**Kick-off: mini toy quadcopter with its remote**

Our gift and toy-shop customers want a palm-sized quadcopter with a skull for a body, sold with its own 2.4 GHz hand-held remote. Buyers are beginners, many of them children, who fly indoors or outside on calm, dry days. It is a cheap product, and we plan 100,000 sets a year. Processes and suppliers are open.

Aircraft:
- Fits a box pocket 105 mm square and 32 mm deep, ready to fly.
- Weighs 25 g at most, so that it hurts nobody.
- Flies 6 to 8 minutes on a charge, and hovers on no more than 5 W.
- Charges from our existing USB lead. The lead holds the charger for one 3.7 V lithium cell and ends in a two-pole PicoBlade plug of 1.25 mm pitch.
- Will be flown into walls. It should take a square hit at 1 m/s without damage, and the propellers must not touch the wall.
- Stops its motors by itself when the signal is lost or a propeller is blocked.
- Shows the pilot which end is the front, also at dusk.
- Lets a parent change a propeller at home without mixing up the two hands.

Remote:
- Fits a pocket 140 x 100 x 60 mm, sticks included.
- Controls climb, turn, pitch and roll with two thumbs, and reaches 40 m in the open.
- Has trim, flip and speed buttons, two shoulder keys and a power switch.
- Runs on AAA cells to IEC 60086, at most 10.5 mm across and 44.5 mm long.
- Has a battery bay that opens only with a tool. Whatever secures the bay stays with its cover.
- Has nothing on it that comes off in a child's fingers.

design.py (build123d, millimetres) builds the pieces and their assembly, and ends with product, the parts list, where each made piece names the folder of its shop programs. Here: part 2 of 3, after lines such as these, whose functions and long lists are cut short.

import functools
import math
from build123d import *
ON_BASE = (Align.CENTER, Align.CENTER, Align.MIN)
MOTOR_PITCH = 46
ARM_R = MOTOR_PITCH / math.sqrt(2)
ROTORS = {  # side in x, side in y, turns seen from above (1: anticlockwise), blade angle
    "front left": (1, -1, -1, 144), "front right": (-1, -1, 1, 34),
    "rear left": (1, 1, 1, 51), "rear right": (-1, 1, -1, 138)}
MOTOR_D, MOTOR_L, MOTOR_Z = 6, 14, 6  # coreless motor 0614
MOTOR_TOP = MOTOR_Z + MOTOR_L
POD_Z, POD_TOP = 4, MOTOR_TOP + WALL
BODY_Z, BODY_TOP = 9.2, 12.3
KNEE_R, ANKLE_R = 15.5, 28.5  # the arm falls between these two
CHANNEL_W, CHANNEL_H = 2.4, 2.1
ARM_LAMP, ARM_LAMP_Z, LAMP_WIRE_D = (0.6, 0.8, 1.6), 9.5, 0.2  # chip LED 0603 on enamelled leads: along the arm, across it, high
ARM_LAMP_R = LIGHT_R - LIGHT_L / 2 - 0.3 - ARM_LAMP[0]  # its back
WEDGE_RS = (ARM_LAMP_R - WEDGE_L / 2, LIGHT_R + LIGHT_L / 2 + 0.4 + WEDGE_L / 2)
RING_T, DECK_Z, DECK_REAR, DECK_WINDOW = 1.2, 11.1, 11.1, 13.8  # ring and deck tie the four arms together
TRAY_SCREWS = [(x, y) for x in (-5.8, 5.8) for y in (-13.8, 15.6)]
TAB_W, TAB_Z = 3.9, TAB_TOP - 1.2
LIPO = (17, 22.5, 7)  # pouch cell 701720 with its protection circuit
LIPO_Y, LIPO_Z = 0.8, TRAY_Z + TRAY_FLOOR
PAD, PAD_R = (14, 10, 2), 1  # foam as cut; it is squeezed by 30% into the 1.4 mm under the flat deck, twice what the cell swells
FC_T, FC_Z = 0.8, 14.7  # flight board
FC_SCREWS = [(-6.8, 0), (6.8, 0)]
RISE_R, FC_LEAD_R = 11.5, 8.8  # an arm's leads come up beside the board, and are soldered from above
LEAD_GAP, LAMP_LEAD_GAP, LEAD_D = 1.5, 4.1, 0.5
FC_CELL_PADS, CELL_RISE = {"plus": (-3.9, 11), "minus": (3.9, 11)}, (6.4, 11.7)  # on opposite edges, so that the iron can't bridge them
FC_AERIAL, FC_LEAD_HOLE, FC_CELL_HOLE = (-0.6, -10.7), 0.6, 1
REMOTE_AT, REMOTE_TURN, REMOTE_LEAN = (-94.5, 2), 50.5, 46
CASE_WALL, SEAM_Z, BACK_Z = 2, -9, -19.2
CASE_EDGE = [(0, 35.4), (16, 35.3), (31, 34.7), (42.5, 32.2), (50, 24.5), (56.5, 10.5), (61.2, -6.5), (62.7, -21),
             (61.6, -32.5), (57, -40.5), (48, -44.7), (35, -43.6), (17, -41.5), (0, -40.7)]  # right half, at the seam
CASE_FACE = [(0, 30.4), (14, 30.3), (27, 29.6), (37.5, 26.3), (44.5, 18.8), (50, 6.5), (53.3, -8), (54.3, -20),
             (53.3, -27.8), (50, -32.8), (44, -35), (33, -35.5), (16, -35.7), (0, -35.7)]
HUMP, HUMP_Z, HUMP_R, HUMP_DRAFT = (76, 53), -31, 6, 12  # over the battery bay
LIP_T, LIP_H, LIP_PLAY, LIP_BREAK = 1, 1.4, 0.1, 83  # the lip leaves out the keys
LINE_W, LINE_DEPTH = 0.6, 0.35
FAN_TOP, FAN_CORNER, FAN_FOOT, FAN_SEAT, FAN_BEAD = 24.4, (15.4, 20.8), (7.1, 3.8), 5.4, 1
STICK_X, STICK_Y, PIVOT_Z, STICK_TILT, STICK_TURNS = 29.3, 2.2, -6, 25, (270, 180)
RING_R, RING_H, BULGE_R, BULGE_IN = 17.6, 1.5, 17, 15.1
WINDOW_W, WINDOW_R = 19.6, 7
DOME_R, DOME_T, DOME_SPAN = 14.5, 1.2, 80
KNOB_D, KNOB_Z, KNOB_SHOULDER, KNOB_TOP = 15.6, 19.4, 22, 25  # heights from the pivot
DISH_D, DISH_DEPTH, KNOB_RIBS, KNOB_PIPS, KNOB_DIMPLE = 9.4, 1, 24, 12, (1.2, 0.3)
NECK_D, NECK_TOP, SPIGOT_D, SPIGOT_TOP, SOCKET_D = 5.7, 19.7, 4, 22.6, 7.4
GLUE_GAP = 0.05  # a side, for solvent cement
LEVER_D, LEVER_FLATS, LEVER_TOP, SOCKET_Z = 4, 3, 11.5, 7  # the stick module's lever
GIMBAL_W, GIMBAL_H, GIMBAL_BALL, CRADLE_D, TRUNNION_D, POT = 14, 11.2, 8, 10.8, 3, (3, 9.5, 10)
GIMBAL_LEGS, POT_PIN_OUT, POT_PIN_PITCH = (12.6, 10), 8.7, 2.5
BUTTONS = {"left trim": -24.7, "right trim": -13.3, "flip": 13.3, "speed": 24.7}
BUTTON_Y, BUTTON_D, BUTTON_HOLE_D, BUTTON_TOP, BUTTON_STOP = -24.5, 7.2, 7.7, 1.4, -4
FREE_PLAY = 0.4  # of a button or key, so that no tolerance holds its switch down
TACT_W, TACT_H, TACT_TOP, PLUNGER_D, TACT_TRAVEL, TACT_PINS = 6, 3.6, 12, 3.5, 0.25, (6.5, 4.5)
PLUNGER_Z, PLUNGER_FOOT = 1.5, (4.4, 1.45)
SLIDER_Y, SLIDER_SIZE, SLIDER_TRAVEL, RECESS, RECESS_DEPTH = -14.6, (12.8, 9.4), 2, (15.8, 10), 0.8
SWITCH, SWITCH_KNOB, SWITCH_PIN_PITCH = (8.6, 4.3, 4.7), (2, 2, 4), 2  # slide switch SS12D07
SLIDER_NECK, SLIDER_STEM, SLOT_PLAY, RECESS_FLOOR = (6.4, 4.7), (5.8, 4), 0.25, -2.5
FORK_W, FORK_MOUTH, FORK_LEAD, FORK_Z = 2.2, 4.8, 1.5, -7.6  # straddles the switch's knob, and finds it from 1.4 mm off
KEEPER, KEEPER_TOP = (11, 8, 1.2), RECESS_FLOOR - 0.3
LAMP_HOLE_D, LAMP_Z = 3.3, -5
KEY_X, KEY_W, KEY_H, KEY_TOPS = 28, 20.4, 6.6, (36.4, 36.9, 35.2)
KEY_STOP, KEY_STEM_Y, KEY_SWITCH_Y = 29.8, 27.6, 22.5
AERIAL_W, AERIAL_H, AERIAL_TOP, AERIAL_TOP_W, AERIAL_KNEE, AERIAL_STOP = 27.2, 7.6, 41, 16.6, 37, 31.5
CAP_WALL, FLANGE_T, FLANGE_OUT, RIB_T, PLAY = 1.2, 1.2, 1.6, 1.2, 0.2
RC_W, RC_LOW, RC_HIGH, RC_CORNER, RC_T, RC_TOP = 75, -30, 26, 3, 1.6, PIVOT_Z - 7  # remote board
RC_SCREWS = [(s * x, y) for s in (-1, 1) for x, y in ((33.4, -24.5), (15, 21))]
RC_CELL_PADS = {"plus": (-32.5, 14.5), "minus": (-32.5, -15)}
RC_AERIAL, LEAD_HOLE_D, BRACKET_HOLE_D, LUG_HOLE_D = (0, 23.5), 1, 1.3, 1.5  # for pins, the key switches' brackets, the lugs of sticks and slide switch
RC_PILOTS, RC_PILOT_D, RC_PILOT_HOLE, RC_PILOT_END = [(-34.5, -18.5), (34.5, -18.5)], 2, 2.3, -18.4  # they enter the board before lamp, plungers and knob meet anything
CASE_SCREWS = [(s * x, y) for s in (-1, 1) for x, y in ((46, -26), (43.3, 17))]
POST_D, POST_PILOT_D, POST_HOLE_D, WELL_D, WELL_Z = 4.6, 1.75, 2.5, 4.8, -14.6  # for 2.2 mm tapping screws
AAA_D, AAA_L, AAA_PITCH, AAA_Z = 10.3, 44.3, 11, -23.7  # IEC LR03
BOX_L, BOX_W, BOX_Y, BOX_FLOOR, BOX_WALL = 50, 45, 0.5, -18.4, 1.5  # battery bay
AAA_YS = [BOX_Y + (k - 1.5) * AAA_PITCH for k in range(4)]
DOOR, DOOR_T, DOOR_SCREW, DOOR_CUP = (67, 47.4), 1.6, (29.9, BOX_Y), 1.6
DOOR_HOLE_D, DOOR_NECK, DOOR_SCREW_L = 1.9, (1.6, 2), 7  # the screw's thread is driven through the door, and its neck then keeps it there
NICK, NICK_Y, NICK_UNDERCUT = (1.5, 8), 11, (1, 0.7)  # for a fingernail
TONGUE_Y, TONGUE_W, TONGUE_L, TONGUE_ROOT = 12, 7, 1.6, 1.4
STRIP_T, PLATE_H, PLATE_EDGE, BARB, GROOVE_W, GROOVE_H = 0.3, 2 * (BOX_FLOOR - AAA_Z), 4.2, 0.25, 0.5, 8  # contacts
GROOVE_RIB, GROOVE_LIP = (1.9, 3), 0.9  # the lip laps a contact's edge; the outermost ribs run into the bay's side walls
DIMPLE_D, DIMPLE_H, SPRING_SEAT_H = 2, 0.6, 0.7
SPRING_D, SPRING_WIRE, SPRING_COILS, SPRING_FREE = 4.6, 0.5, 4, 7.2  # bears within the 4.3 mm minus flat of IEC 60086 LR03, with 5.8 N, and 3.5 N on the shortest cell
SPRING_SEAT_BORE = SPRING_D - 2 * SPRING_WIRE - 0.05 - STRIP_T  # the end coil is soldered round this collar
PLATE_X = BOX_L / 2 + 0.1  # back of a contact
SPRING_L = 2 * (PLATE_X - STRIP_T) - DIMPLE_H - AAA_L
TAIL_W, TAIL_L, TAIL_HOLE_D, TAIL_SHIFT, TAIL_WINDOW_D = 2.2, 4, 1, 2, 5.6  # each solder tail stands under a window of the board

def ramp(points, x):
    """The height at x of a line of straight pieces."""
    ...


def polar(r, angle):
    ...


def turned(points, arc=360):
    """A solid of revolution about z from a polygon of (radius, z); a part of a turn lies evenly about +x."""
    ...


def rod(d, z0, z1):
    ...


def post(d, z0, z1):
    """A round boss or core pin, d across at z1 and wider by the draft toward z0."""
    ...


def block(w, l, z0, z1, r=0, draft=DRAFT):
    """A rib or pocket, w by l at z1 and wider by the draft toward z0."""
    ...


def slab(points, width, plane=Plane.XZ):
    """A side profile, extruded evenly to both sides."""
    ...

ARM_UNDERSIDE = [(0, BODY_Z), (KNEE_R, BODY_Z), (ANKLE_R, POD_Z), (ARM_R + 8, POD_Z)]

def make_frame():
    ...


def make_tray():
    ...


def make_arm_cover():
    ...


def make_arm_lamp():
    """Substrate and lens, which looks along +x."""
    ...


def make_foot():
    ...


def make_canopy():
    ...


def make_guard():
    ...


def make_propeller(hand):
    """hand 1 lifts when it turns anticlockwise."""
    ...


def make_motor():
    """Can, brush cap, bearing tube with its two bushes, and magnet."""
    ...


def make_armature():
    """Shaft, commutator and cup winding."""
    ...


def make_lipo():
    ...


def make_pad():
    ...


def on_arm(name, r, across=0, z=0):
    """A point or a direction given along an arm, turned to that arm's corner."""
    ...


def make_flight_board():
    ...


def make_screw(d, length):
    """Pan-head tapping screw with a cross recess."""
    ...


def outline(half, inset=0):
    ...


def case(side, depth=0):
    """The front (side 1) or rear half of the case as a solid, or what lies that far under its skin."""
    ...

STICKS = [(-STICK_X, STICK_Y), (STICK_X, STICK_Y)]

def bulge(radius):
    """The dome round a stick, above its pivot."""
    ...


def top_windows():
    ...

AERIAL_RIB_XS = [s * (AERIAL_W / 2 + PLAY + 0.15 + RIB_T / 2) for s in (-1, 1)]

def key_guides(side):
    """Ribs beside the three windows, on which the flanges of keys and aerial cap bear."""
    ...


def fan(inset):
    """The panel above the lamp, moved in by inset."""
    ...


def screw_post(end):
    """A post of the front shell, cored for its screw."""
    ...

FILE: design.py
def make_front_shell():
    with BuildPart() as surround:
        with Locations((0, 0, -1)):
            Cylinder(RING_R, RING_H + 1, align=ON_BASE)
        fillet(surround.edges().group_by(Axis.Z)[-1], 1)
        add(bulge(BULGE_R))
    with BuildPart() as fittings:
        with BuildSketch():
            add(fan(0))
            add(fan(FAN_BEAD), mode=Mode.SUBTRACT)
        extrude(amount=0.45, both=True)
        fillet(fittings.edges().group_by(Axis.Z)[-1], 0.35)
        with Locations(*STICKS):
            add(surround.part)
        # Guides for the buttons and the lamp, and the floor of the slider's recess
        with Locations(*[(x, BUTTON_Y) for x in BUTTONS.values()]):
            add(post(BUTTON_HOLE_D + 2.2, -CASE_WALL + 0.2, BUTTON_STOP + FREE_PLAY))
        add(post(LAMP_HOLE_D + 2.2, -CASE_WALL + 0.2, LAMP_Z + 1.2))
        with Locations((0, SLIDER_Y)):
            add(block(RECESS[0] + 2, RECESS[1] + 2, -CASE_WALL + 0.2, RECESS_FLOOR, 2))
        with Locations(*RC_SCREWS):
            add(screw_post(RC_TOP))
        with Locations(*CASE_SCREWS):
            add(screw_post(WELL_Z + RC_T))
        # Two pilots for the board
        with Locations(*RC_PILOTS):
            pilot = RC_PILOT_D / 2
            add(turned([(0, RC_PILOT_END), (pilot - 0.6, RC_PILOT_END), (pilot - 0.04, RC_PILOT_END + 1.2), (pilot + 0.11, -CASE_WALL + 0.6), (0, -CASE_WALL + 0.6)]))
    with BuildPart() as openings:
        with Locations(*STICKS):
            add(bulge(BULGE_IN))
            add(block(WINDOW_W, WINDOW_W, BULGE_R, 0, WINDOW_R))
        with Locations(*[(x, BUTTON_Y) for x in BUTTONS.values()]):
            hole, mouth = BUTTON_HOLE_D / 2, BUTTON_STOP + FREE_PLAY
            add(turned([(0, mouth - 0.1), (hole + 0.4, mouth - 0.1), (hole + 0.06, mouth + 0.3), (hole, 0.1), (0, 0.1)]))
        hole, mouth = LAMP_HOLE_D / 2, LAMP_Z + 1.2
        add(turned([(0, mouth - 0.1), (hole + 0.65, mouth - 0.1), (hole + 0.05, mouth + 0.7), (hole, 0.1), (0, 0.1)]))
        with Locations((0, SLIDER_Y)):
            add(block(*RECESS, 0.1, -RECESS_DEPTH, 1.2, 5))
            Box(SLIDER_NECK[0] + SLIDER_TRAVEL + 2 * SLOT_PLAY, SLIDER_NECK[1] + 2 * SLOT_PLAY, 8)
        # The line round the face
        with BuildSketch(Plane.XY.offset(-LINE_DEPTH)):
            add(outline(CASE_FACE, 0.15))
            add(outline(CASE_FACE, 0.15 + LINE_W), mode=Mode.SUBTRACT)
        extrude(amount=LINE_DEPTH + 0.1)
    with BuildPart() as shell:
        add(case(1), clean=False)
        add(case(1, CASE_WALL), mode=Mode.SUBTRACT, clean=False)
        with BuildSketch(Plane.XY.offset(SEAM_Z - 1)):
            add(outline(CASE_EDGE, CASE_WALL - LIP_T - LIP_PLAY))
            with Locations((0, KEY_STOP + 4)):
                Rectangle(LIP_BREAK - 1, 10, mode=Mode.SUBTRACT)
        extrude(amount=1 + LIP_H + LIP_PLAY, mode=Mode.SUBTRACT, clean=False)
        add([fittings.part, key_guides(1)], clean=False)
        add([openings.part, top_windows()], mode=Mode.SUBTRACT, clean=False)
    return shell.part


def hump(depth=0):
    """The hump over the battery bay, or what lies that far under its skin."""
    with BuildPart() as body:
        with Locations((0, BOX_Y)):
            add(block(HUMP[0] - 1.6 * depth, HUMP[1] - 1.6 * depth, BACK_Z + 0.6 + depth * 1.1, HUMP_Z + depth, HUMP_R - depth, HUMP_DRAFT))
        fillet(body.edges().group_by(Axis.Z)[0], 2.2 - 0.8 * depth)
    return body.part


def battery_box(grow, z0, z1):
    with BuildPart() as box:
        with Locations((0, BOX_Y)):
            add(block(BOX_L + 2 * grow, BOX_W + 2 * grow, z0, z1, 0.3 + grow, 0.6))
    return box.part


def door_plate(grow, z0, z1):
    with BuildPart() as plate:
        with Locations((0, BOX_Y)):
            add(block(DOOR[0] + 2 * grow, DOOR[1] + 2 * grow, z0, z1, 3 + grow))
    return plate.part


# The four cells lie in series: end of the bay, first and last cell that each contact spans
CONTACT_SPANS = [(1, 0, 1), (1, 2, 3), (-1, 0, 0), (-1, 1, 2), (-1, 3, 3)]
TAILS = {"minus": AAA_YS[0] + TAIL_SHIFT, "plus": AAA_YS[3] - TAIL_SHIFT}
TAIL_WINDOWS = [(-BOX_L / 2, y) for y in TAILS.values()]
SEAT_Z = HUMP_Z + DOOR_T
DOOR_SCREW_Z = HUMP_Z + 1.9
TONGUES = [(-DOOR[0] / 2, BOX_Y + s * TONGUE_Y) for s in (-1, 1)]


def tongue_windows():
    with BuildPart() as windows:
        with Locations(*TONGUES), Locations((TONGUE_ROOT / 2, 0, SEAT_Z - 0.05)):
            Box(2 * TONGUE_L + TONGUE_ROOT + 4 * PLAY, TONGUE_W + 2 * PLAY, BOX_WALL + 0.25, align=ON_BASE)
    return windows.part


def make_rear_shell():
    with BuildPart() as box:
        # Battery bay, with the door's seat and screw boss
        add(door_plate(BOX_WALL + 0.4, HUMP_Z + 1.2, SEAT_Z + BOX_WALL))
        add(battery_box(BOX_WALL, SEAT_Z, BOX_FLOOR + BOX_WALL))
        with Locations(DOOR_SCREW):
            add(post(WELL_D + 4.4, SEAT_Z, SEAT_Z + DOOR_CUP + 1.4))
            add(post(POST_D - 0.2, SEAT_Z, SEAT_Z + 9.1))
            add(post(WELL_D + 2, SEAT_Z - 1, SEAT_Z + DOOR_CUP), mode=Mode.SUBTRACT)
            add(post(POST_PILOT_D - 0.15, SEAT_Z, SEAT_Z + 7.9), mode=Mode.SUBTRACT)
        add(battery_box(0, SEAT_Z - 1, BOX_FLOOR), mode=Mode.SUBTRACT)
        # Ribs between the cells, and the grooved ribs that hold the contacts
        with Locations((0, BOX_Y)), GridLocations(1, AAA_PITCH, 1, 3):
            add(block(BOX_L - 14, RIB_T, BOX_FLOOR + 0.5, BOX_FLOOR - 2.2))
        for end, first, last in CONTACT_SPANS:
            for s, y in ((-1, AAA_YS[first]), (1, AAA_YS[last])):
                with Locations((end * (BOX_L / 2 - 0.2), y + s * (PLATE_EDGE - GROOVE_LIP + GROOVE_RIB[1] / 2))):
                    add(block(*GROOVE_RIB, BOX_FLOOR + 0.5, BOX_FLOOR - GROOVE_H, draft=0.5))
        for end, first, last in CONTACT_SPANS:
            with Locations((end * (PLATE_X - GROOVE_W / 2), (AAA_YS[first] + AAA_YS[last]) / 2)):
                add(block(GROOVE_W, AAA_YS[last] - AAA_YS[first] + 2 * PLATE_EDGE + 0.2, SEAT_Z - 1, BOX_FLOOR, draft=0.5), mode=Mode.SUBTRACT)
        with Locations(*[(-BOX_L / 2 + 0.4, y, BOX_FLOOR) for y in TAILS.values()]):
            Box(1, TAIL_W + 0.6, 2 * BOX_WALL + 1, mode=Mode.SUBTRACT)
    with BuildPart() as lip:
        with BuildSketch(Plane.XY.offset(SEAM_Z)):
            add(outline(CASE_EDGE, CASE_WALL - LIP_T))
            add(outline(CASE_EDGE, CASE_WALL - 0.08), mode=Mode.SUBTRACT)
            with Locations((0, KEY_STOP + 4)):
                Rectangle(LIP_BREAK, 10, mode=Mode.SUBTRACT)
        extrude(amount=LIP_H)
    with BuildPart() as wells:
        with Locations(*CASE_SCREWS):
            add(post(WELL_D + 2.4, BACK_Z, WELL_Z + RC_T + 1))
        add(case(-1, CASE_WALL / 2), mode=Mode.INTERSECT, clean=False)
    with BuildPart() as webs:
        # Under the aerial cap's ribs, from the bay to the wall of the hump
        with Locations(*[(x, BOX_Y + BOX_W / 2 + 4) for x in AERIAL_RIB_XS]):
            add(block(RIB_T - 0.1, 6, HUMP_Z, BOX_FLOOR + BOX_WALL - 0.1, draft=0.5))
        add(hump(CASE_WALL / 2), mode=Mode.INTERSECT)
    with BuildPart() as openings:
        # The rim of each screw well centres a post of the front shell
        with Locations(*CASE_SCREWS):
            seat = WELL_Z + RC_T
            add(post(WELL_D, HUMP_Z, WELL_Z))
            add(turned([(0, WELL_Z - 1), (POST_HOLE_D / 2, WELL_Z - 1), (POST_HOLE_D / 2, seat), (POST_D / 2 + 0.05, seat),
                        (POST_D / 2 + 0.4, seat + 1.1), (0, seat + 1.1)]))
        add([door_plate(PLAY, HUMP_Z - 1, SEAT_Z), tongue_windows(), top_windows()])
    with BuildPart() as shell:
        add([case(-1), hump()], clean=False)
        add([case(-1, CASE_WALL), hump(CASE_WALL), door_plate(-0.1, HUMP_Z - 1, SEAT_Z + 1)], mode=Mode.SUBTRACT, clean=False)
        add([box.part, lip.part, wells.part, key_guides(-1)], clean=False)
        add(webs.part, clean=False)
        add(openings.part, mode=Mode.SUBTRACT, clean=False)
    return shell.part


def nick_undercut():
    """The room behind the door's nick, into which a fingernail hooks."""
    with BuildPart() as room:
        with Locations((DOOR[0] / 2, BOX_Y + NICK_Y)):
            add(block(2 * (NICK[0] + NICK_UNDERCUT[0]), NICK[1] - 0.4, SEAT_Z + 0.1, SEAT_Z - NICK_UNDERCUT[1], 0.8))
    return room.part


def make_door():
    with BuildPart() as door:
        add(door_plate(0, SEAT_Z, HUMP_Z))
        with Locations(*TONGUES):
            add(slab([(TONGUE_ROOT, SEAT_Z - 0.5), (0.2, SEAT_Z - 0.5), (0.2, SEAT_Z), (0.4 - TONGUE_L, SEAT_Z),
                      (-TONGUE_L, SEAT_Z + 0.3), (-TONGUE_L, SEAT_Z + RIB_T), (TONGUE_ROOT, SEAT_Z + RIB_T)], TONGUE_W))
        with Locations(DOOR_SCREW):
            add(post(WELL_D + 1.5, SEAT_Z - 0.5, SEAT_Z + DOOR_CUP))
            add(post(WELL_D - 0.4, HUMP_Z - 1, DOOR_SCREW_Z), mode=Mode.SUBTRACT)
            add(rod(DOOR_HOLE_D, HUMP_Z, SEAT_Z + DOOR_CUP), mode=Mode.SUBTRACT)
        with Locations((DOOR[0] / 2, BOX_Y + NICK_Y)):
            add(block(2 * NICK[0], NICK[1], HUMP_Z - 0.1, SEAT_Z + 0.1, 1), mode=Mode.SUBTRACT)
        add(nick_undercut(), mode=Mode.SUBTRACT)
        # Ribs that keep the cells down
        with Locations((0, BOX_Y)), GridLocations(AAA_L / 2, 1, 2, 1):
            add(block(RIB_T, BOX_W - 3, SEAT_Z - 0.5, AAA_Z - AAA_D / 2 - 0.15))
    return door.part


def make_door_screw():
    """Captive tapping screw: its shank is necked under the head."""
    neck, long = DOOR_NECK
    with BuildPart() as screw:
        add(make_screw(2.2, DOOR_SCREW_L))
        add(turned([(neck / 2, 0), (neck, 0), (neck, -long), (neck / 2, -long)]), mode=Mode.SUBTRACT)
    return screw.part


def lever_section(grow=0):
    with BuildSketch() as section:
        Circle(LEVER_D / 2 + grow)
        Rectangle(LEVER_FLATS + 2 * grow, 2 * LEVER_D, mode=Mode.INTERSECT)
    return section.sketch


def make_stick_dome():
    """Drawn about the stick's pivot."""
    with BuildPart() as dome:
        Sphere(DOME_R)
        Sphere(DOME_R - DOME_T, mode=Mode.SUBTRACT)
        split(bisect_by=Plane.XY.offset(polar(DOME_R, DOME_SPAN)[0]))
        add(post(SOCKET_D, DOME_R - DOME_T + 0.1, SOCKET_Z))
        add(post(NECK_D, DOME_R - DOME_T, NECK_TOP))
        spigot = SPIGOT_D / 2 - GLUE_GAP
        add(turned([(0, NECK_TOP), (spigot, NECK_TOP), (spigot, SPIGOT_TOP - 0.4), (spigot - 0.3, SPIGOT_TOP), (0, SPIGOT_TOP)]))
        with BuildSketch(Plane.XY.offset(SOCKET_Z)):
            add(lever_section(-0.03))
        extrude(amount=LEVER_TOP - SOCKET_Z, mode=Mode.SUBTRACT)
        add(turned([(0, SOCKET_Z), (LEVER_D / 2 + 0.3, SOCKET_Z), (0, SOCKET_Z + LEVER_D / 2 + 0.3)]), mode=Mode.SUBTRACT)
        add(post(2, LEVER_TOP - 1, NECK_TOP), mode=Mode.SUBTRACT)
    return dome.part


def make_stick_knob():
    """Drawn about the stick's pivot."""
    rim, dish, socket = KNOB_D / 2, DISH_D / 2, SPIGOT_D / 2
    with BuildPart() as knob:
        with BuildSketch(Plane.XZ):
            with BuildLine():
                Polyline((0, SPIGOT_TOP + 0.1), (socket, SPIGOT_TOP + 0.1), (socket, NECK_TOP + 0.3), (socket + 0.3, NECK_TOP), (socket + 1.1, NECK_TOP),
                         (socket + 1.2, SPIGOT_TOP + 0.3), (dish, SPIGOT_TOP + 0.6), (rim - CAP_WALL - 0.2, KNOB_SHOULDER - 0.5),
                         (rim - CAP_WALL, KNOB_Z), (rim, KNOB_Z), (rim - 0.1, KNOB_SHOULDER))
                SagittaArc((rim - 0.1, KNOB_SHOULDER), (dish + 0.4, KNOB_TOP), -0.35)
                Line((dish + 0.4, KNOB_TOP), (dish, KNOB_TOP))
                TangentArc((0, KNOB_TOP - DISH_DEPTH), (dish, KNOB_TOP), tangent=(1, 0))
                Line((0, KNOB_TOP - DISH_DEPTH), (0, SPIGOT_TOP + 0.1))
            make_face()
        revolve(axis=Axis.Z)
        # Ribs round the shoulder and pips in the dish, for the thumb
        with PolarLocations(0, KNOB_RIBS):
            add(slab([(dish + 0.45, KNOB_TOP - 0.6), (rim - 0.5, KNOB_SHOULDER), (rim - 0.15, KNOB_SHOULDER + 0.55),
                      (rim - 0.95, KNOB_TOP - 1), (dish + 0.7, KNOB_TOP + 0.1), (dish + 0.45, KNOB_TOP + 0.1)], 0.6))
        with Locations((0, 0, KNOB_TOP - DISH_DEPTH)), PolarLocations(0.72 * dish, KNOB_PIPS):
            Cone(0.55, 0.25, DISH_DEPTH - 0.1, align=ON_BASE)
        add(post(KNOB_DIMPLE[0], KNOB_TOP, KNOB_TOP - DISH_DEPTH - KNOB_DIMPLE[1]), mode=Mode.SUBTRACT)
    return knob.part


def make_stick_module():
    """Frame and two potentiometers, drawn about the pivot."""
    base, mouth = RC_TOP - PIVOT_Z, polar(LEVER_D / 2, STICK_TILT)
    top = base + GIMBAL_H
    slot = mouth[0] + (top + mouth[1]) * math.tan(math.radians(STICK_TILT))
    with BuildPart() as module:
        with Locations((0, 0, base)):
            Box(GIMBAL_W, GIMBAL_W, GIMBAL_H, align=ON_BASE)
            fillet(module.edges().filter_by(Axis.Z), 0.8)
            with PolarLocations(GIMBAL_W / 2 + POT[0] / 2, 2, 0, 180):
                Box(*POT, align=ON_BASE)
        add(leads(stick_pins(), base))
        Sphere(CRADLE_D / 2 + 0.1, mode=Mode.SUBTRACT)
        Box(2 * slot, 2 * slot, top, align=ON_BASE, mode=Mode.SUBTRACT)
        for turn in ((90, 0, 0), (0, 90, 0)):
            Cylinder(TRUNNION_D / 2 + 0.03, GIMBAL_W - 0.6, rotation=turn, mode=Mode.SUBTRACT)
    return module.part


def make_stick_cradle():
    with BuildPart() as cradle:
        Sphere(CRADLE_D / 2)
        Box(CRADLE_D, CRADLE_D, TRUNNION_D + 0.8, mode=Mode.INTERSECT)
        Cylinder(TRUNNION_D / 2, GIMBAL_W - 0.7, rotation=(0, 90, 0))
        Sphere(GIMBAL_BALL / 2 + 0.05, mode=Mode.SUBTRACT)
        Cylinder(TRUNNION_D / 2 - 0.47, CRADLE_D + 1, rotation=(90, 0, 0), mode=Mode.SUBTRACT)
    return cradle.part


def make_stick_lever():
    with BuildPart() as lever:
        Sphere(GIMBAL_BALL / 2)
        Cylinder(TRUNNION_D / 2 - 0.5, CRADLE_D - 0.6, rotation=(90, 0, 0))
        Cylinder(LEVER_D / 2, SOCKET_Z - 0.5, align=ON_BASE)
        with BuildSketch():
            add(lever_section())
        extrude(amount=LEVER_TOP)
    return lever.part


def stick_pins():
    """The potentiometer on the x axis, the one on the y axis, and the frame's four lugs: x, y, hole."""
    wipers = [(k - 1) * POT_PIN_PITCH for k in range(3)]
    legs = [(a * GIMBAL_LEGS[0] / 2, b * GIMBAL_LEGS[1] / 2, LUG_HOLE_D) for a in (-1, 1) for b in (-1, 1)]
    return [(POT_PIN_OUT, y, LEAD_HOLE_D) for y in wipers] + [(x, POT_PIN_OUT, LEAD_HOLE_D) for x in wipers] + legs


# Where the leads and lugs of the bought switches and the lamp stand, and the holes that they need
TACT_LEADS = [(a * TACT_PINS[0] / 2, b * TACT_PINS[1] / 2, LEAD_HOLE_D) for b in (1, -1) for a in (-1, 1)]
KEY_LEADS = [(x, 0, LEAD_HOLE_D) for x in (-2.25, 2.25)] + [(x, -2.5, BRACKET_HOLE_D) for x in (-3.5, 3.5)]
SWITCH_LEADS = [(x, 0, LEAD_HOLE_D) for x in (-SWITCH_PIN_PITCH, 0, SWITCH_PIN_PITCH)] + [(x, 0, LUG_HOLE_D) for x in (-4.1, 4.1)]
LAMP_LEADS = [(x, 0, LEAD_HOLE_D) for x in (-1.27, 1.27)]


def leads(places, z=0, high=1):
    """Pins and flat lugs that go through the remote's board from a part that stands on it at z."""
    return [Solid.make_box(0.5, hole - 0.5, RC_T + 1.2 + high, Plane((x - 0.25, y - hole / 2 + 0.25, z - RC_T - 1.2))) for x, y, hole in places]


def plunger_room():
    foot, stem, cover = PLUNGER_FOOT[0] / 2 + 0.05, PLUNGER_D / 2 + 0.05, PLUNGER_FOOT[1] + TACT_TRAVEL
    return turned([(0, 0), (foot, 0), (foot, cover), (stem, cover), (stem, TACT_H), (0, TACT_H)])


def make_tact_switch():
    with BuildPart() as switch:
        Box(TACT_W + 0.2, TACT_W + 0.2, TACT_H, align=ON_BASE)
        add(leads(TACT_LEADS, high=2))
        with Locations((0, 0, PLUNGER_Z)):
            add(plunger_room(), mode=Mode.SUBTRACT)
    return switch.part


def make_plunger(length):
    with BuildPart() as plunger:
        Cylinder(PLUNGER_D / 2, length, align=ON_BASE)
        chamfer(plunger.edges().group_by(Axis.Z)[-1], 0.3)
        Cylinder(PLUNGER_FOOT[0] / 2, PLUNGER_FOOT[1], align=ON_BASE)
    return plunger.part


def make_key_switch():
    """A tact switch that lies on its side, with its plunger toward +y."""
    high = SEAM_Z - RC_TOP
    with BuildPart() as switch:
        with Locations((0, -0.3, 0)):
            Box(7.4, 5.4, high + TACT_W / 2, align=ON_BASE)
        add(leads(KEY_LEADS))
        with Locations(Location((0, 0, high), (-90, 0, 0))):
            add(plunger_room(), mode=Mode.SUBTRACT)
    return switch.part


def make_slide_switch():
    with BuildPart() as switch:
        Box(*SWITCH, align=ON_BASE)
        add(leads(SWITCH_LEADS))
        with Locations((0, 0, 2)):
            Box(SWITCH_KNOB[0] + SLIDER_TRAVEL, SWITCH_KNOB[1] + 0.1, SWITCH[2], align=ON_BASE, mode=Mode.SUBTRACT)
            Box(SWITCH_KNOB[0] + SLIDER_TRAVEL + 2.2, SWITCH_KNOB[1] + 1.1, 2.1, align=ON_BASE, mode=Mode.SUBTRACT)
    return switch.part


def make_switch_knob():
    with BuildPart() as knob:
        with Locations((0, 0, 2.05)):
            Box(SWITCH_KNOB[0] + 2, SWITCH_KNOB[1] + 1, 2, align=ON_BASE)
            Box(*SWITCH_KNOB[:2], SWITCH[2] + SWITCH_KNOB[2] - 2.05, align=ON_BASE)
    return knob.part


def make_lamp():
    with BuildPart() as lamp:
        with Locations((0, 0, LAMP_Z)):
            Cylinder(1.5, 5.2, align=ON_BASE)
            fillet(lamp.edges().group_by(Axis.Z)[-1], 1.45)
            Cylinder(1.9, 1, align=ON_BASE)
        add(leads(LAMP_LEADS, RC_TOP, LAMP_Z - RC_TOP + 0.5))
    return lamp.part


def make_button():
    with BuildPart() as button:
        add(post(BUTTON_D - 0.1, BUTTON_STOP, BUTTON_TOP))
        fillet(button.edges().group_by(Axis.Z)[-1], 1)
        with Locations((0, 0, BUTTON_STOP - 1)):
            Cylinder(BUTTON_HOLE_D / 2 + 0.9, 1, align=ON_BASE)
        seat, stem = RC_TOP + TACT_TOP, PLUNGER_D / 2
        add(turned([(0, BUTTON_STOP - 1), (stem + 0.8, BUTTON_STOP - 1), (stem + 0.35, BUTTON_STOP - 0.5), (stem + 0.25, seat), (0, seat)]), mode=Mode.SUBTRACT)
    return button.part


def make_slider():
    w, l = SLIDER_SIZE
    under, crotch = -RECESS_DEPTH + 0.15, RC_TOP + SWITCH[2] + SWITCH_KNOB[2] + 0.4
    with BuildPart() as slider:
        add(block(w, l, under, 0.9, 1.2))
        fillet(slider.edges().group_by(Axis.Z)[-1], 0.4)
        # Thumb ridge between two low ribs
        for x, wide, high in ((0, 2.2, 2.6), (-3.6, 1.4, 1.4), (3.6, 1.4, 1.4)):
            with BuildSketch(Plane.XZ) as ridge:
                with Locations((x, 0.5)):
                    Trapezoid(wide + 0.6, high - 0.5, 78, align=(Align.CENTER, Align.MIN))
                fillet(ridge.vertices().group_by(Axis.Y)[-1], 0.45)
            extrude(amount=l / 2 - 0.5, both=True)
        # The neck runs in the shell's slot; the stem below it takes the keeper, and ends in a fork
        add(block(*SLIDER_NECK, under + 0.2, KEEPER_TOP, 0.5, 0.8))
        add(block(*SLIDER_STEM, KEEPER_TOP, FORK_Z, 0.3, 0.6))
        half = [(FORK_MOUTH / 2, FORK_Z), (FORK_W / 2 + 0.02, FORK_Z + FORK_LEAD), (FORK_W / 2 - 0.02, crotch)]
        add(slab(half + [(-x, z) for x, z in half[::-1]], l), mode=Mode.SUBTRACT)
        add(block(FORK_W - 0.2, FORK_W - 0.4, crotch - 0.1, under), mode=Mode.SUBTRACT)
    return slider.part


def make_slider_keeper():
    """Cemented on the slider's stem inside the shell, so that a child can't pull the slider off."""
    hole = [side + 0.1 + 2 * GLUE_GAP for side in SLIDER_STEM]
    with BuildPart() as keeper:
        with BuildSketch(Plane.XY.offset(KEEPER_TOP)):
            RectangleRounded(*KEEPER[:2], 1.2)
            RectangleRounded(*hole, 0.3, mode=Mode.SUBTRACT)
        extrude(amount=-KEEPER[2])
    return keeper.part


def key_crown(drop):
    """All that lies drop or more under a shoulder key's curved top."""
    with BuildPart() as below:
        with BuildSketch(Plane.XZ):
            with BuildLine():
                ends = [(s * (KEY_W / 2 + 1), top - KEY_STOP - drop) for s, top in zip((-1, 0, 1), KEY_TOPS)]
                ThreePointArc(*ends)
                Polyline(ends[0], (ends[0][0], -4), (ends[2][0], -4), ends[2])
            make_face()
        extrude(amount=KEY_H, both=True)
    return below.part


def make_key():
    """The right shoulder key, standing on its flange along +z; turned over, it is the left one."""
    top = max(KEY_TOPS) - KEY_STOP
    with BuildPart() as key:
        add(block(KEY_W - 0.3, KEY_H - 0.3, 0, top + 1, 1.85))
        add(key_crown(0), mode=Mode.INTERSECT)
        fillet(key.faces().sort_by(Axis.Z)[-1].edges(), 0.7)
        with BuildSketch():
            RectangleRounded(KEY_W + 2 * FLANGE_OUT, KEY_H, 1)
        extrude(amount=-FLANGE_T)
        add(block(KEY_W - 0.3 - 2 * CAP_WALL, KEY_H - 0.3 - 2 * CAP_WALL, -FLANGE_T - 1, top, 0.8) & key_crown(CAP_WALL), mode=Mode.SUBTRACT)
        add(block(RIB_T, KEY_H - CAP_WALL, top - CAP_WALL / 2, KEY_STEM_Y - KEY_STOP, draft=0.5))
    return key.part


def aerial_body(wall, start):
    """The aerial cap as a solid from z = start, or what lies that far under its skin."""
    knee, top = AERIAL_KNEE - AERIAL_STOP, AERIAL_TOP - AERIAL_STOP
    rows = [(start, AERIAL_W, AERIAL_H, 2), (knee - wall / 2, AERIAL_W - 0.3, AERIAL_H - 0.3, 2),
            (top - 1 - wall * 0.8, AERIAL_TOP_W + 3, AERIAL_H - 0.8, 2), (top - wall, AERIAL_TOP_W, AERIAL_H - 2.4, 1.8)]
    with BuildPart() as body:
        for z, w, h, r in rows:
            with BuildSketch(Plane.XY.offset(z)):
                RectangleRounded(w - 2 * wall, h - 2 * wall, r - wall)
        loft(ruled=True)
    return body.part


def make_aerial_cap():
    """Standing on its flange along +z."""
    with BuildPart() as cap:
        add(aerial_body(0, 0))
        with BuildSketch():
            RectangleRounded(AERIAL_W + 2 * FLANGE_OUT, AERIAL_H, 1)
        extrude(amount=-FLANGE_T)
        add(aerial_body(CAP_WALL, -FLANGE_T), mode=Mode.SUBTRACT)
    return cap.part


def remote_board_holes():
    """Where the leads of the larger parts go through the board: x, y, hole."""
    left, right = ([(*tuple(Vector(x, y).rotate(Axis.Z, turn))[:2], hole) for x, y, hole in stick_pins()] for turn in STICK_TURNS)
    parts = {"left stick": (STICKS[0], left), "right stick": (STICKS[1], right),
             **{name: ((x, BUTTON_Y), TACT_LEADS) for name, x in BUTTONS.items()},
             "left key": ((-KEY_X, KEY_SWITCH_Y), KEY_LEADS), "right key": ((KEY_X, KEY_SWITCH_Y), KEY_LEADS),
             "power": ((0, SLIDER_Y), SWITCH_LEADS), "lamp": ((0, 0), LAMP_LEADS)}
    return {name: [(x + u, y + v, hole) for u, v, hole in pins] for name, ((x, y), pins) in parts.items()}


def remote_board_outline():
    half = [(RC_W / 2 - RC_CORNER, RC_LOW), (RC_W / 2, RC_LOW + RC_CORNER), (RC_W / 2, RC_HIGH - RC_CORNER), (RC_W / 2 - RC_CORNER, RC_HIGH)]
    return half + [(-x, y) for x, y in half[::-1]]


def make_remote_board():
    with BuildPart() as board:
        with BuildSketch():
            Polygon(*remote_board_outline(), align=None)
            with Locations(*RC_SCREWS):
                Circle(POST_HOLE_D / 2, mode=Mode.SUBTRACT)
            with Locations(*RC_PILOTS):
                Circle(RC_PILOT_HOLE / 2, mode=Mode.SUBTRACT)
            with Locations(*TAIL_WINDOWS):
                Circle(TAIL_WINDOW_D / 2, mode=Mode.SUBTRACT)
            with Locations(RC_AERIAL, *RC_CELL_PADS.values()):
                Circle(LEAD_HOLE_D / 2, mode=Mode.SUBTRACT)
            for pins in remote_board_holes().values():
                for x, y, hole in pins:
                    with Locations((x, y)):
                        Circle(hole / 2, mode=Mode.SUBTRACT)
        extrude(amount=RC_T)
    return board.part


def make_aaa():
    """Drawn along +z from its minus end."""
    r, shoulder = AAA_D / 2, AAA_L - 1.2
    with BuildPart() as cell:
        add(turned([(0, 0), (r - 0.4, 0), (r, 0.5), (r, shoulder - 0.5), (r - 0.4, shoulder), (1.85, shoulder), (1.85, AAA_L), (0, AAA_L)]))
    return cell.part


def bridge_outline():
    """Corners as (x, y, radius); the barbs on its ends bite into the grooves."""
    x, y = AAA_PITCH / 2 + PLATE_EDGE, PLATE_H / 2
    end = [(x, -y, 0.8), (x, -1.5, 0), (x + BARB - 0.05, -0.4, 0), (x + BARB - 0.05, 0.4, 0), (x, 1.5, 0), (x, y, 0.8)]
    return end + [(-u, -v, r) for u, v, r in end]


def end_outline(shift):
    """The same for an end contact, whose solder tail points to -x, shift off its middle."""
    x, y = PLATE_H / 2, PLATE_EDGE
    side = [(x, y, 0.8), (1.5, y, 0), (0.4, y + BARB - 0.05, 0), (-0.4, y + BARB - 0.05, 0), (-1.5, y, 0), (-x, y, 0.8)]
    tail = [(-x, TAIL_W / 2, 0.15), (-x - TAIL_L, TAIL_W / 2, 0.5)]
    return side + [(u, shift + v, r) for u, v, r in tail] + [(u, shift - v, r) for u, v, r in tail[::-1]] + [(u, -v, r) for u, v, r in side[::-1]]


def tail_hole(shift):
    return 1.1 - PLATE_H / 2 - TAIL_L, shift


END_POLE, BRIDGE_DIMPLE, BRIDGE_SEAT = (0, 0), (-AAA_PITCH / 2, 0), (AAA_PITCH / 2, 0)


def make_contact(corners, dimple=None, seat=None, hole=None):
    """A plate with a dimple for a plus pole, a collar for a spring, a hole for a lead."""
    with BuildPart() as contact:
        with BuildSketch() as plate:
            Polygon(*[(x, y) for x, y, _ in corners], align=None)
            for x, y, r in corners:
                if r:
                    fillet(plate.vertices().sort_by_distance((x, y, 0))[0], r)
            if hole:
                with Locations(hole):
                    Circle(TAIL_HOLE_D / 2, mode=Mode.SUBTRACT)
        extrude(amount=STRIP_T)
        if dimple:
            for z, mode in ((STRIP_T, Mode.ADD), (0, Mode.SUBTRACT)):
                with Locations((*dimple, z)):
                    Cone(DIMPLE_D / 2 + DIMPLE_H, DIMPLE_D / 2, DIMPLE_H, align=ON_BASE, mode=mode)
        if seat:
            with Locations(seat):
                Cylinder((SPRING_SEAT_BORE + STRIP_T) / 2, STRIP_T + SPRING_SEAT_H, align=ON_BASE)
                Cylinder(SPRING_SEAT_BORE / 2, STRIP_T + SPRING_SEAT_H, align=ON_BASE, mode=Mode.SUBTRACT)
    return contact.part


def make_bridge_contact():
    """Joins the plus pole of one cell to the minus pole of the next."""
    return make_contact(bridge_outline(), BRIDGE_DIMPLE, BRIDGE_SEAT)


def make_minus_contact():
    return make_contact(end_outline(TAIL_SHIFT), seat=END_POLE, hole=tail_hole(TAIL_SHIFT))


def make_plus_contact():
    return make_contact(end_outline(-TAIL_SHIFT), dimple=END_POLE, hole=tail_hole(-TAIL_SHIFT))


def make_cell_spring():
    with BuildPart() as spring:
        with BuildSketch():
            Circle(SPRING_D / 2)
            Circle(SPRING_D / 2 - SPRING_WIRE, mode=Mode.SUBTRACT)
        extrude(amount=SPRING_L)
    return spring.part


if __name__ == "__main__":
    motor, armature, cover, foot = make_motor(), make_armature(), make_arm_cover(), make_foot()
    clockwise, anticlockwise = make_propeller(-1), make_propeller(1)
    board_screw, small_screw, screw, arm_lamp = make_screw(1.4, 3.5), make_screw(1.4, 4), make_screw(2.2, 6.5), make_arm_lamp()
    rear_shell, tact_switch, plunger, key_switch = make_rear_shell(), make_tact_switch(), make_plunger(TACT_TOP - PLUNGER_Z - TACT_TRAVEL), make_key_switch()
    key_plunger_y = KEY_SWITCH_Y + TACT_TRAVEL
    key_plunger, button, key = make_plunger(KEY_STEM_Y - key_plunger_y), make_button(), make_key()
    module, cradle, lever, dome, knob = make_stick_module(), make_stick_cradle(), make_stick_lever(), make_stick_dome(), make_stick_knob()
    aaa, bridge, spring = make_aaa(), make_bridge_contact(), make_cell_spring()

    axes = {name: (sx * MOTOR_PITCH / 2, sy * MOTOR_PITCH / 2) for name, (sx, sy, _, _) in ROTORS.items()}
    arms = {name: Rot(0, 0, math.degrees(math.atan2(y, x))) for name, (x, y) in axes.items()}
    hubs = {name: Pos(*axes[name]) * Rot(0, 0, ROTORS[name][3]) for name in ROTORS}

    leaning = Rot(0, 0, REMOTE_TURN) * Rot(REMOTE_LEAN, 0, 0)
    remote = Pos(*REMOTE_AT, -(leaning * case(-1)).bounding_box().min.Z) * leaning
    pivots = [remote * Pos(x, y, PIVOT_Z) for x, y in STICKS]

    def contact_place(end, y, way):
        return remote * Plane((end * PLATE_X, y, AAA_Z), x_dir=way, z_dir=(-end, 0, 0)).location

    def in_line(k, lift):
        """A place on the axis of a cell, so far from the contact at its minus end."""
        plus = -1 if k % 2 else 1
        return remote * Plane((plus * (STRIP_T + lift - PLATE_X), AAA_YS[k], AAA_Z), z_dir=(plus, 0, 0)).location

    assembly = Compound(children=[
        Location() * make_frame(),  # Frame-1
        Location() * make_tray(),  # Tray-1
        Location() * make_canopy(),  # Canopy-1
        Location() * make_guard(),  # Guard-1
        *[arms[name] * cover for name in ("front left", "front right")],  # Front arm cover
        *[arms[name] * cover for name in ("rear left", "rear right")],  # Rear arm cover
        *[arms[name] * Pos(ARM_LAMP_R, 0, ARM_LAMP_Z) * arm_lamp for name in ("front left", "front right")],  # Front arm lamp
        *[arms[name] * Pos(ARM_LAMP_R, 0, ARM_LAMP_Z) * arm_lamp for name in ("rear left", "rear right")],  # Rear arm lamp
        *[Pos(*at) * foot for at in axes.values()],  # Foot
        *[Pos(*at, MOTOR_Z) * motor for at in axes.values()],  # Motor
        *[Pos(*at, MOTOR_Z) * armature for at in axes.values()],  # Armature
        hubs["front left"] * clockwise,  # Red propeller A-1
        hubs["front right"] * anticlockwise,  # Red propeller B-1
        hubs["rear left"] * anticlockwise,  # White propeller B-1
        hubs["rear right"] * clockwise,  # White propeller A-1
        Pos(0, 0, FC_Z) * make_flight_board(),  # Flight board-1
        Pos(0, LIPO_Y, LIPO_Z) * make_lipo(),  # Flight cell-1
        Pos(0, LIPO_Y, DECK_Z - PAD[2]) * Rot(0, 0, 90) * make_pad(),  # Cell pad-1
        *[Pos(*at, FC_Z + FC_T) * board_screw for at in FC_SCREWS],  # Board screw
        *[Pos(*at, TAB_Z) * Rot(180, 0, 0) * small_screw for at in TRAY_SCREWS],  # Small screw
        remote * make_front_shell(),  # Front shell-1
        remote * rear_shell,  # Rear shell-1
        remote * make_door(),  # Battery door-1
        remote * Pos(0, 0, RC_TOP - RC_T) * make_remote_board(),  # Remote board-1
        pivots[0] * Rot(0, 0, STICK_TURNS[0]) * module,  # Throttle module-1
        pivots[0] * cradle,  # Throttle cradle-1
        pivots[0] * lever,  # Throttle lever-1
        pivots[1] * Rot(0, 0, STICK_TURNS[1]) * module,  # Stick module-1
        pivots[1] * cradle,  # Stick cradle-1
        pivots[1] * lever,  # Stick lever-1
        *[at * dome for at in pivots],  # Stick dome
        *[at * knob for at in pivots],  # Stick knob
        *[remote * Pos(x, BUTTON_Y, RC_TOP) * tact_switch for x in BUTTONS.values()],  # Tact switch
        *[remote * Pos(x, BUTTON_Y, RC_TOP + PLUNGER_Z + TACT_TRAVEL) * plunger for x in BUTTONS.values()],  # Tact plunger
        *[remote * Pos(x, BUTTON_Y) * button for x in BUTTONS.values()],  # Button
        *[remote * Pos(s * KEY_X, KEY_SWITCH_Y, RC_TOP) * key_switch for s in (-1, 1)],  # Key switch
        *[remote * Pos(s * KEY_X, key_plunger_y, SEAM_Z) * Rot(-90, 0, 0) * key_plunger for s in (-1, 1)],  # Key plunger
        *[remote * Plane((s * KEY_X, KEY_STOP, SEAM_Z), x_dir=(s, 0, 0), z_dir=(0, 1, 0)).location * key for s in (-1, 1)],  # Shoulder key
        remote * Pos(0, AERIAL_STOP, SEAM_Z) * Rot(-90, 0, 0) * make_aerial_cap(),  # Aerial cap-1
        remote * Pos(0, SLIDER_Y, RC_TOP) * make_slide_switch(),  # Slide switch-1
        remote * Pos(-SLIDER_TRAVEL / 2, SLIDER_Y, RC_TOP) * make_switch_knob(),  # Switch knob-1
        remote * Pos(-SLIDER_TRAVEL / 2, SLIDER_Y) * make_slider(),  # Slider-1
        remote * Pos(-SLIDER_TRAVEL / 2, SLIDER_Y) * make_slider_keeper(),  # Slider keeper-1
        remote * make_lamp(),  # Lamp-1
        *[contact_place(end, (AAA_YS[a] + AAA_YS[b]) / 2, (0, 1, 0)) * bridge for end, a, b in CONTACT_SPANS if a != b],  # Bridge contact
        contact_place(-1, AAA_YS[0], (0, 0, -1)) * make_minus_contact(),  # Minus contact-1
        contact_place(-1, AAA_YS[3], (0, 0, -1)) * make_plus_contact(),  # Plus contact-1
        *[in_line(k, 0) * spring for k in range(4)],  # Cell spring
        *[in_line(k, SPRING_L) * aaa for k in range(4)],  # AAA cell
        *[remote * Pos(*at, RC_TOP - RC_T) * Rot(180, 0, 0) * screw for at in RC_SCREWS],  # Screw
        *[remote * Pos(*at, WELL_Z) * Rot(180, 0, 0) * screw for at in CASE_SCREWS],  # Screw
        remote * Pos(*DOOR_SCREW, DOOR_SCREW_Z) * Rot(180, 0, 0) * make_door_screw(),  # Door screw-1
    ])

    def made(folder, material, finish, **more):
        return {"folder": folder, "material": material, "finish": finish, **more}

    def bought(name, finish, grams, **more):
        return {"bought": name, "finish": finish, "grams": grams, **more}

    RED, WHITE, BLACK = "#e01b24 plastic", "white plastic", "black plastic"
    MOTOR_NAME = "coreless brushed motor 0614, 6 x 14, 3.7 V, 55000 rpm unloaded, 1.5 A stalled"
    STICK_NAME = "two-axis stick module, 25 degrees each way, with two 10k potentiometers and centring springs"
    THROTTLE_NAME = "two-axis throttle stick module, 25 degrees each way, with two 10k potentiometers, a friction spring fore and aft (it stays where it is left) and a centring spring sideways"
    TACT_NAME = "tact switch 6 x 6 x 12, 1.6 N, 12 V 50 mA"
    KEY_NAME = "right-angle tact switch 6 x 6, 1.6 N, 12 V 50 mA"
    SLIDE_NAME = "slide switch SS12D07VG4, SPDT with detent, 8.6 x 4.3, 2 mm travel, 12 V 0.3 A"
    pieces = {
        "Frame": made("frame", "ABS", BLACK),
        "Tray": made("tray", "ABS", BLACK),
        "Canopy": made("canopy", "ABS", RED),
        "Guard": made("guard", "PP", BLACK),
        "Front arm cover": made("arm_cover", "PP", "#e0404a plastic"),
        "Rear arm cover": made("arm_cover", "PP", "#f58238 plastic"),
        "Foot": made("foot", "TPE", "black rubber"),
        "Red propeller A": made("propeller_a", "PP", "#fa3434 plastic"),
        "White propeller A": made("propeller_a", "PP", WHITE),
        "Red propeller B": made("propeller_b", "PP", "#fa3434 plastic"),
        "White propeller B": made("propeller_b", "PP", WHITE),
        "Flight board": made("flight_board", "FR4", "green"),
        "Cell pad": made("cell_pad", "foam", "black foam"),
        "Motor": bought(MOTOR_NAME, "nickel steel", 1.4),
        "Armature": bought(MOTOR_NAME, "steel", 0.3),
        "Flight cell": bought("lithium-polymer cell 701720, 3.7 V 150 mAh 25C (50C in bursts), with protection circuit and thermistor", "aluminium", 4.5),
        "Front arm lamp": bought("red LED 0603 on two enamelled leads, 2 V 5 mA", "clear", 0.002),
        "Rear arm lamp": bought("orange LED 0603 on two enamelled leads, 2 V 5 mA", "clear", 0.002),
        "Board screw": {"bought": "TAPPING 1.4x3.5"},
        "Small screw": {"bought": "TAPPING 1.4x4"},
        "Front shell": made("front_shell", "ABS", WHITE),
        "Rear shell": made("rear_shell", "ABS", WHITE),
        "Battery door": made("battery_door", "ABS", WHITE),
        "Stick dome": made("stick_dome", "ABS", "#c8141c plastic"),
        "Stick knob": made("stick_knob", "ABS", "#c8141c plastic"),
        "Button": made("button", "ABS", "#c8141c plastic"),
        "Slider": made("slider", "ABS", "#c8141c plastic"),
        "Slider keeper": made("slider_keeper", "ABS", WHITE),
        "Shoulder key": made("shoulder_key", "ABS", RED),
        "Aerial cap": made("aerial_cap", "ABS", RED),
        "Remote board": made("remote_board", "FR4", "green"),
        "Bridge contact": made("bridge_contact", "steel DC01", "nickel"),
        "Minus contact": made("minus_contact", "steel DC01", "nickel"),
        "Plus contact": made("plus_contact", "steel DC01", "nickel"),
        "Cell spring": made("cell_spring", "spring steel", "nickel"),
        "Throttle module": bought(THROTTLE_NAME, "zinc steel", 3.6),
        "Throttle cradle": bought(THROTTLE_NAME, BLACK, 0.3),
        "Throttle lever": bought(THROTTLE_NAME, BLACK, 0.5),
        "Stick module": bought(STICK_NAME, "zinc steel", 3.6),
        "Stick cradle": bought(STICK_NAME, BLACK, 0.3),
        "Stick lever": bought(STICK_NAME, BLACK, 0.5),
        "Tact switch": bought(TACT_NAME, BLACK, 0.25),
        "Tact plunger": bought(TACT_NAME, BLACK, 0.1),
        "Key switch": bought(KEY_NAME, BLACK, 0.45),
        "Key plunger": bought(KEY_NAME, BLACK, 0.05),
        "Slide switch": bought(SLIDE_NAME, "zinc steel", 0.4),
        "Switch knob": bought(SLIDE_NAME, BLACK, 0.05),
        "Lamp": bought("red LED 3 mm, clear lens, 2 V 5 mA", "clear", 0.12),
        "AAA cell": {"bought": "CELL AAA"},
        "Screw": {"bought": "TAPPING 2.2x6.5"},
        "Door screw": bought("captive pan-head tapping screw 2.2 x 7, necked to 1.6 x 2", "zinc steel", 0.3,
                             threads=[{"male": True, "d": 2.2, "pitch": -1, "from": [0, 0, -DOOR_NECK[1]], "to": [0, 0, -DOOR_SCREW_L]}]),
    }

    def copies(piece, count):
        return [f"{piece}-{k + 1}" for k in range(count)]

    def in_remote(x, y, z):
        return list((remote * Pos(x, y, z)).position)

    def remote_way(x, y, z):
        return list((leaning * Pos(x, y, z)).position)

    def put(names, way, travel):
        return {"put": names, "from": way, "travel": travel}

    UP, DOWN, FRONT, BACK = [0, 0, 1], [0, 0, -1], remote_way(0, 0, 1), remote_way(0, 0, -1)
    motors, armatures, feet = copies("Motor", 4), copies("Armature", 4), copies("Foot", 4)
    covers = copies("Front arm cover", 2) + copies("Rear arm cover", 2)
    propellers = ["Red propeller A-1", "Red propeller B-1", "White propeller B-1", "White propeller A-1"]
    screws, small_screws, springs = copies("Screw", 8), copies("Small screw", 4), copies("Cell spring", 4)
    arm_lamps = copies("Front arm lamp", 2) + copies("Rear arm lamp", 2)
    gimbals = [[f"{unit} {part}-1" for part in ("module", "cradle", "lever")] for unit in ("Throttle", "Stick")]
    contacts = copies("Bridge contact", 3) + ["Minus contact-1", "Plus contact-1"]
    spring_plates = ["Minus contact-1", "Bridge contact-1", "Bridge contact-3", "Bridge contact-2"]
    soldered = [frame for frame, _, _ in gimbals] + copies("Tact switch", 4) + copies("Key switch", 2) + ["Slide switch-1", "Lamp-1"]
    bodies, joints, stops, drives, followers = {"airframe": []}, [], [], [], []

    # Each motor turns its propeller directly: 0.2 mN m at 22000 rpm in hover, 0.4 mN m at 31000 rpm for 10 g of lift, 0.9 mN m stalled
    for name, can, shaft, propeller in zip(ROTORS, motors, armatures, propellers):
        rotor = f"{name} rotor"
        bodies[rotor] = [shaft, propeller]
        joints.append({"name": rotor, "type": "hinge", "on": "airframe", "moves": rotor, "at": [*axes[name], MOTOR_TOP], "axis": UP})
        drives.append({"joint": rotor, "by": [can, shaft], "rated": 0.0004, "peak": 0.0009, "speed": 31000 * 6})

    # What returns a stick or key, or holds the throttle or the slider, is the spring or detent inside the bought unit that "holds_by" names
    # Each range holds with the other axis at rest; toward a corner the shell's window stops a stick at about 22 degrees in both
    for k, (side, fore, across) in enumerate((("left", "throttle", "yaw"), ("right", "pitch", "roll")), 1):
        yoke, stick, (frame, ring, stem) = f"{side} cradle", f"{side} stick", gimbals[k - 1]
        bodies[yoke], bodies[stick] = [ring], [stem, f"Stick dome-{k}", f"Stick knob-{k}"]
        for name, on, moves, axis, pair in ((fore, "airframe", yoke, (-1, 0, 0), frame), (across, yoke, stick, (0, 1, 0), stem)):
            joints.append({"name": name, "type": "hinge", "on": on, "moves": moves, "at": list(pivots[k - 1].position), "axis": remote_way(*axis),
                           "range": [-STICK_TILT, STICK_TILT], "holds_by": [ring, pair]})
            stops += [{"joint": name, "at": end, "between": [stem, frame]} for end in (-STICK_TILT, STICK_TILT)]

    pushed = [(name, f"Button-{k}", f"Tact plunger-{k}", f"Tact switch-{k}", (x, BUTTON_Y, 0), BACK) for k, (name, x) in enumerate(BUTTONS.items(), 1)]
    pushed += [(name, f"Shoulder key-{k}", f"Key plunger-{k}", f"Key switch-{k}", (x, KEY_STOP, SEAM_Z), remote_way(0, -1, 0))
               for k, (name, x) in enumerate((("left key", -KEY_X), ("right key", KEY_X)), 1)]
    for name, cap, stem, switch, at, way in pushed:
        bodies[name], bodies[f"{name} switch"] = [cap], [stem]
        joints += [{"name": body, "type": "slide", "on": "airframe", "moves": body, "at": in_remote(*at), "axis": way,
                    "range": [out, TACT_TRAVEL], "holds_by": [switch, stem]} for body, out in ((name, -FREE_PLAY), (f"{name} switch", 0))]
        followers.append({"joint": f"{name} switch", "between": [stem, cap], "toward": -1})
        stops += [{"joint": name, "at": -FREE_PLAY, "between": [cap, "Front shell-1"]}, {"joint": name, "at": TACT_TRAVEL, "between": [cap, stem]},
                  *[{"joint": f"{name} switch", "at": end, "between": [stem, switch]} for end in (0, TACT_TRAVEL)]]

    # The slider's fork has 0.1 mm of play on either side of the switch's knob; the two move as one
    bodies["power"] = ["Slider-1", "Slider keeper-1", "Switch knob-1"]
    joints.append({"name": "power", "type": "slide", "on": "airframe", "moves": "power", "at": in_remote(0, SLIDER_Y, RC_TOP + SWITCH[2]), "axis": remote_way(1, 0, 0),
                   "range": [0, SLIDER_TRAVEL], "holds_by": ["Slide switch-1", "Switch knob-1"]})
    stops += [{"joint": "power", "at": end, "between": ["Switch knob-1", "Slide switch-1"]} for end in (0, SLIDER_TRAVEL)]

    # Rails and loads
    #   Aircraft, cell 3.7 V (4.2 V full; 3.75 A, 7.5 A in bursts), 1.3 A in hover, 2.8 A at full throttle, 6 A with all four motors stalled: two 26 AWG leads to J1 and J4.
    #     The cell's own circuit cuts a short, overcharge and deep discharge. It is charged through socket J2; the charger is in the USB lead, which is left out.
    #     Shunt R16 (20 milliohm) in the minus lead tells the controller the current, at 18 mV an ampere.
    #   Aircraft, switched 3.7 V: switch SW1 opens or shuts MOSFET Q5 (15 A), and so cuts all four drives. SW1 stands on the board without a joint
    #     Motors M1 to M4, 0.7 A each, 1.5 A stalled: MOSFETs Q1 to Q4 (5.7 A) with flyback diodes, two 32 AWG leads through each arm.
    #     Arm lamps D5 to D8, 4 mA each, on two enamelled leads through each arm.
    #   Aircraft, 3.0 V from regulator U4, 40 mA: controller U1, gyro and accelerometer U2, radio U3 with its wire aerial, and two eye LEDs, which blink for binding and a low cell.
    #   Remote, four AAA cells 6 V, 40 mA: two leads from the end contacts to J1 and J2, then diode D2 against reversed cells, resettable fuse F1 (0.2 A) and slide switch SW1.
    #   Remote, 3.3 V from regulator U3: controller U1, radio U2 with its wire aerial, both sticks, six keys and the lamp.
    #     The buzzer runs on the switched 6 V, and is heard through the gaps round the sticks. What the shoulder keys do is the firmware's
    #   There are no brakes, encoders or stop button. The firmware ramps the motors and cuts their duty back so that the sum stays under the cell's 3.75 A.
    #     It stops them at zero throttle, on a lost signal, and when the current stays 0.4 A over what the throttle asks for 0.3 s (a blocked rotor);
    #     it starts them only after the throttle has been at zero.
    def cable(d, colour, *points):
        return {"d": d, "finish": f"{colour} rubber", "through": [["airframe", list(at), list(way)] for at, way in points]}

    def arm_lead(name, side, d, colour, start, depth, gap):
        """From start along one wall of the channel, depth under its roof, up beside the board and over its edge. A point is radius, offset, height, and its way."""
        slope, lane, rise, top = (BODY_Z - POD_Z) / (ANKLE_R - KNEE_R), (CHANNEL_W - LEAD_D) / 2, RISE_R - 0.5, FC_Z + FC_T
        way = [*start, *[((r, lane, ramp(ARM_UNDERSIDE, r) + CHANNEL_H - depth), (-1, slope)) for r in WEDGE_RS[::-1] if r < start[-1][0][0]],
               ((RISE_R + 1.1, lane, BODY_Z + CHANNEL_H - depth), (-1, 0)), ((rise + 0.1, lane - 0.1, BODY_TOP), (0, 1)), ((rise, (lane + gap / 2) / 2, top - 0.2), (0, 1)),
               (((rise + FC_LEAD_R) / 2, gap / 2, top + 2 * d), (-1, 0)), ((FC_LEAD_R, gap / 2, top), (-0.3, -1))]
        return cable(d, colour, *[(on_arm(name, r, side * across, z), on_arm(name, dr, 0, dz)) for (r, across, z), (dr, dz) in way])

    def cell_lead(pole, colour):
        """From the protection circuit at the cell's rear end through the deck's window, up beside the board and over its edge."""
        (x, y), (out, rear), top = FC_CELL_PADS[pole], CELL_RISE, FC_Z + FC_T
        side = math.copysign(1, x)
        return cable(0.9, colour, ((side * 2, rear - 0.1, LIPO_Z + LIPO[2] - 0.2), (side, 0, 1)), ((side * (out - 0.5), rear, BODY_TOP), (side * 0.6, 0, 1)),
                     ((side * out, rear, top - 0.4), UP), (((side * out + x) / 2, (rear + y) / 2, top + 1.3), (x - side * out, y - rear, 0)), ((x, y, top), DOWN))

    def bay_lead(pole, colour, low):
        """A loop beside the battery bay, long enough to lay the two shells side by side."""
        (x, y), way = RC_CELL_PADS[pole], -math.copysign(1, TAILS[pole])
        tail, inner, outer, far = (-PLATE_X, TAILS[pole], BOX_FLOOR + TAIL_L - 1.1), -PLATE_X - 3.8, -PLATE_X - 9.6, BOX_Y + way * 9
        points = [(tail, (-1, 0, 0)), ((inner, tail[1], tail[2] - 3), (0, 0, -1)), ((inner, tail[1] + way * 4, low), (0, way, 0)), ((inner, far, low), (0, way, 0)),
                  (((inner + outer) / 2, far + way * 2.9, low), (-1, 0, 0)), ((outer, far, low), (0, -way, 0)), ((outer, y + way * 5, low), (0, -way, 0)),
                  ((x, y, BOX_FLOOR), (0, 0, 1)), ((x, y, RC_TOP - RC_T), (0, 0, 1))]
        return cable(0.9, colour, *[(in_remote(*at), remote_way(*to)) for at, to in points])

    from_motor = [((ARM_R + 0.8, 0.8, MOTOR_Z), (0, -1)), ((ARM_R - 0.9, 0.8, POD_Z + 0.3), (-1, 0)), ((ANKLE_R - 1, 0.9, POD_Z + 1.5), (-1, 0.6))]
    from_lamp = [((ARM_LAMP_R + 0.15, ARM_LAMP[1] / 2, ARM_LAMP_Z - 0.4), (-1, 0))]
    cables = [arm_lead(name, s * sx * sy, LEAD_D, colour, from_motor, 0.35, LEAD_GAP) for name, (sx, sy, hand, _) in ROTORS.items()
              for s, colour in zip((1, -1), ("white", "black") if hand > 0 else ("red", "blue"))]
    cables += [arm_lead(name, s * sx * sy, LAMP_WIRE_D, colour, from_lamp, 1.1, LAMP_LEAD_GAP) for name, (sx, sy, _, _) in ROTORS.items()
               for s, colour in ((1, "red"), (-1, "green"))]
    cables += [cell_lead("plus", "red"), cell_lead("minus", "black"), bay_lead("plus", "red", AAA_Z - 1.5), bay_lead("minus", "black", AAA_Z + 1.5)]
    # Both aerials are a quarter wave of insulated wire, 29 mm
    cables += [cable(LEAD_D, "white", ((*FC_AERIAL, FC_Z + FC_T), UP), *[((FC_AERIAL[0], y, FC_Z + 3.1), (0, 1, 0)) for y in (FC_AERIAL[1] + 2.5, FC_AERIAL[1] + 16)],
                     ((FC_AERIAL[0] + 3, FC_AERIAL[1] + 19, FC_Z + 3.1), (1, 0, 0)), ((FC_AERIAL[0] + 6, FC_AERIAL[1] + 16, FC_Z + 3.1), (0, -1, 0)))]
    cables += [cable(0.9, "white", (in_remote(*RC_AERIAL, RC_TOP), FRONT), (in_remote(-3, RC_AERIAL[1] + 3, SEAM_Z), remote_way(-1, 1, 0)),
                     (in_remote(-7, AERIAL_STOP + 1.5, SEAM_Z), remote_way(0, 1, 0)), *[(in_remote(x, AERIAL_KNEE, SEAM_Z), remote_way(1, 0, 0)) for x in (-3, 5.5)])]

    door_hinge = in_remote(-DOOR[0] / 2 - PLAY, BOX_Y, HUMP_Z + DOOR_T / 2)
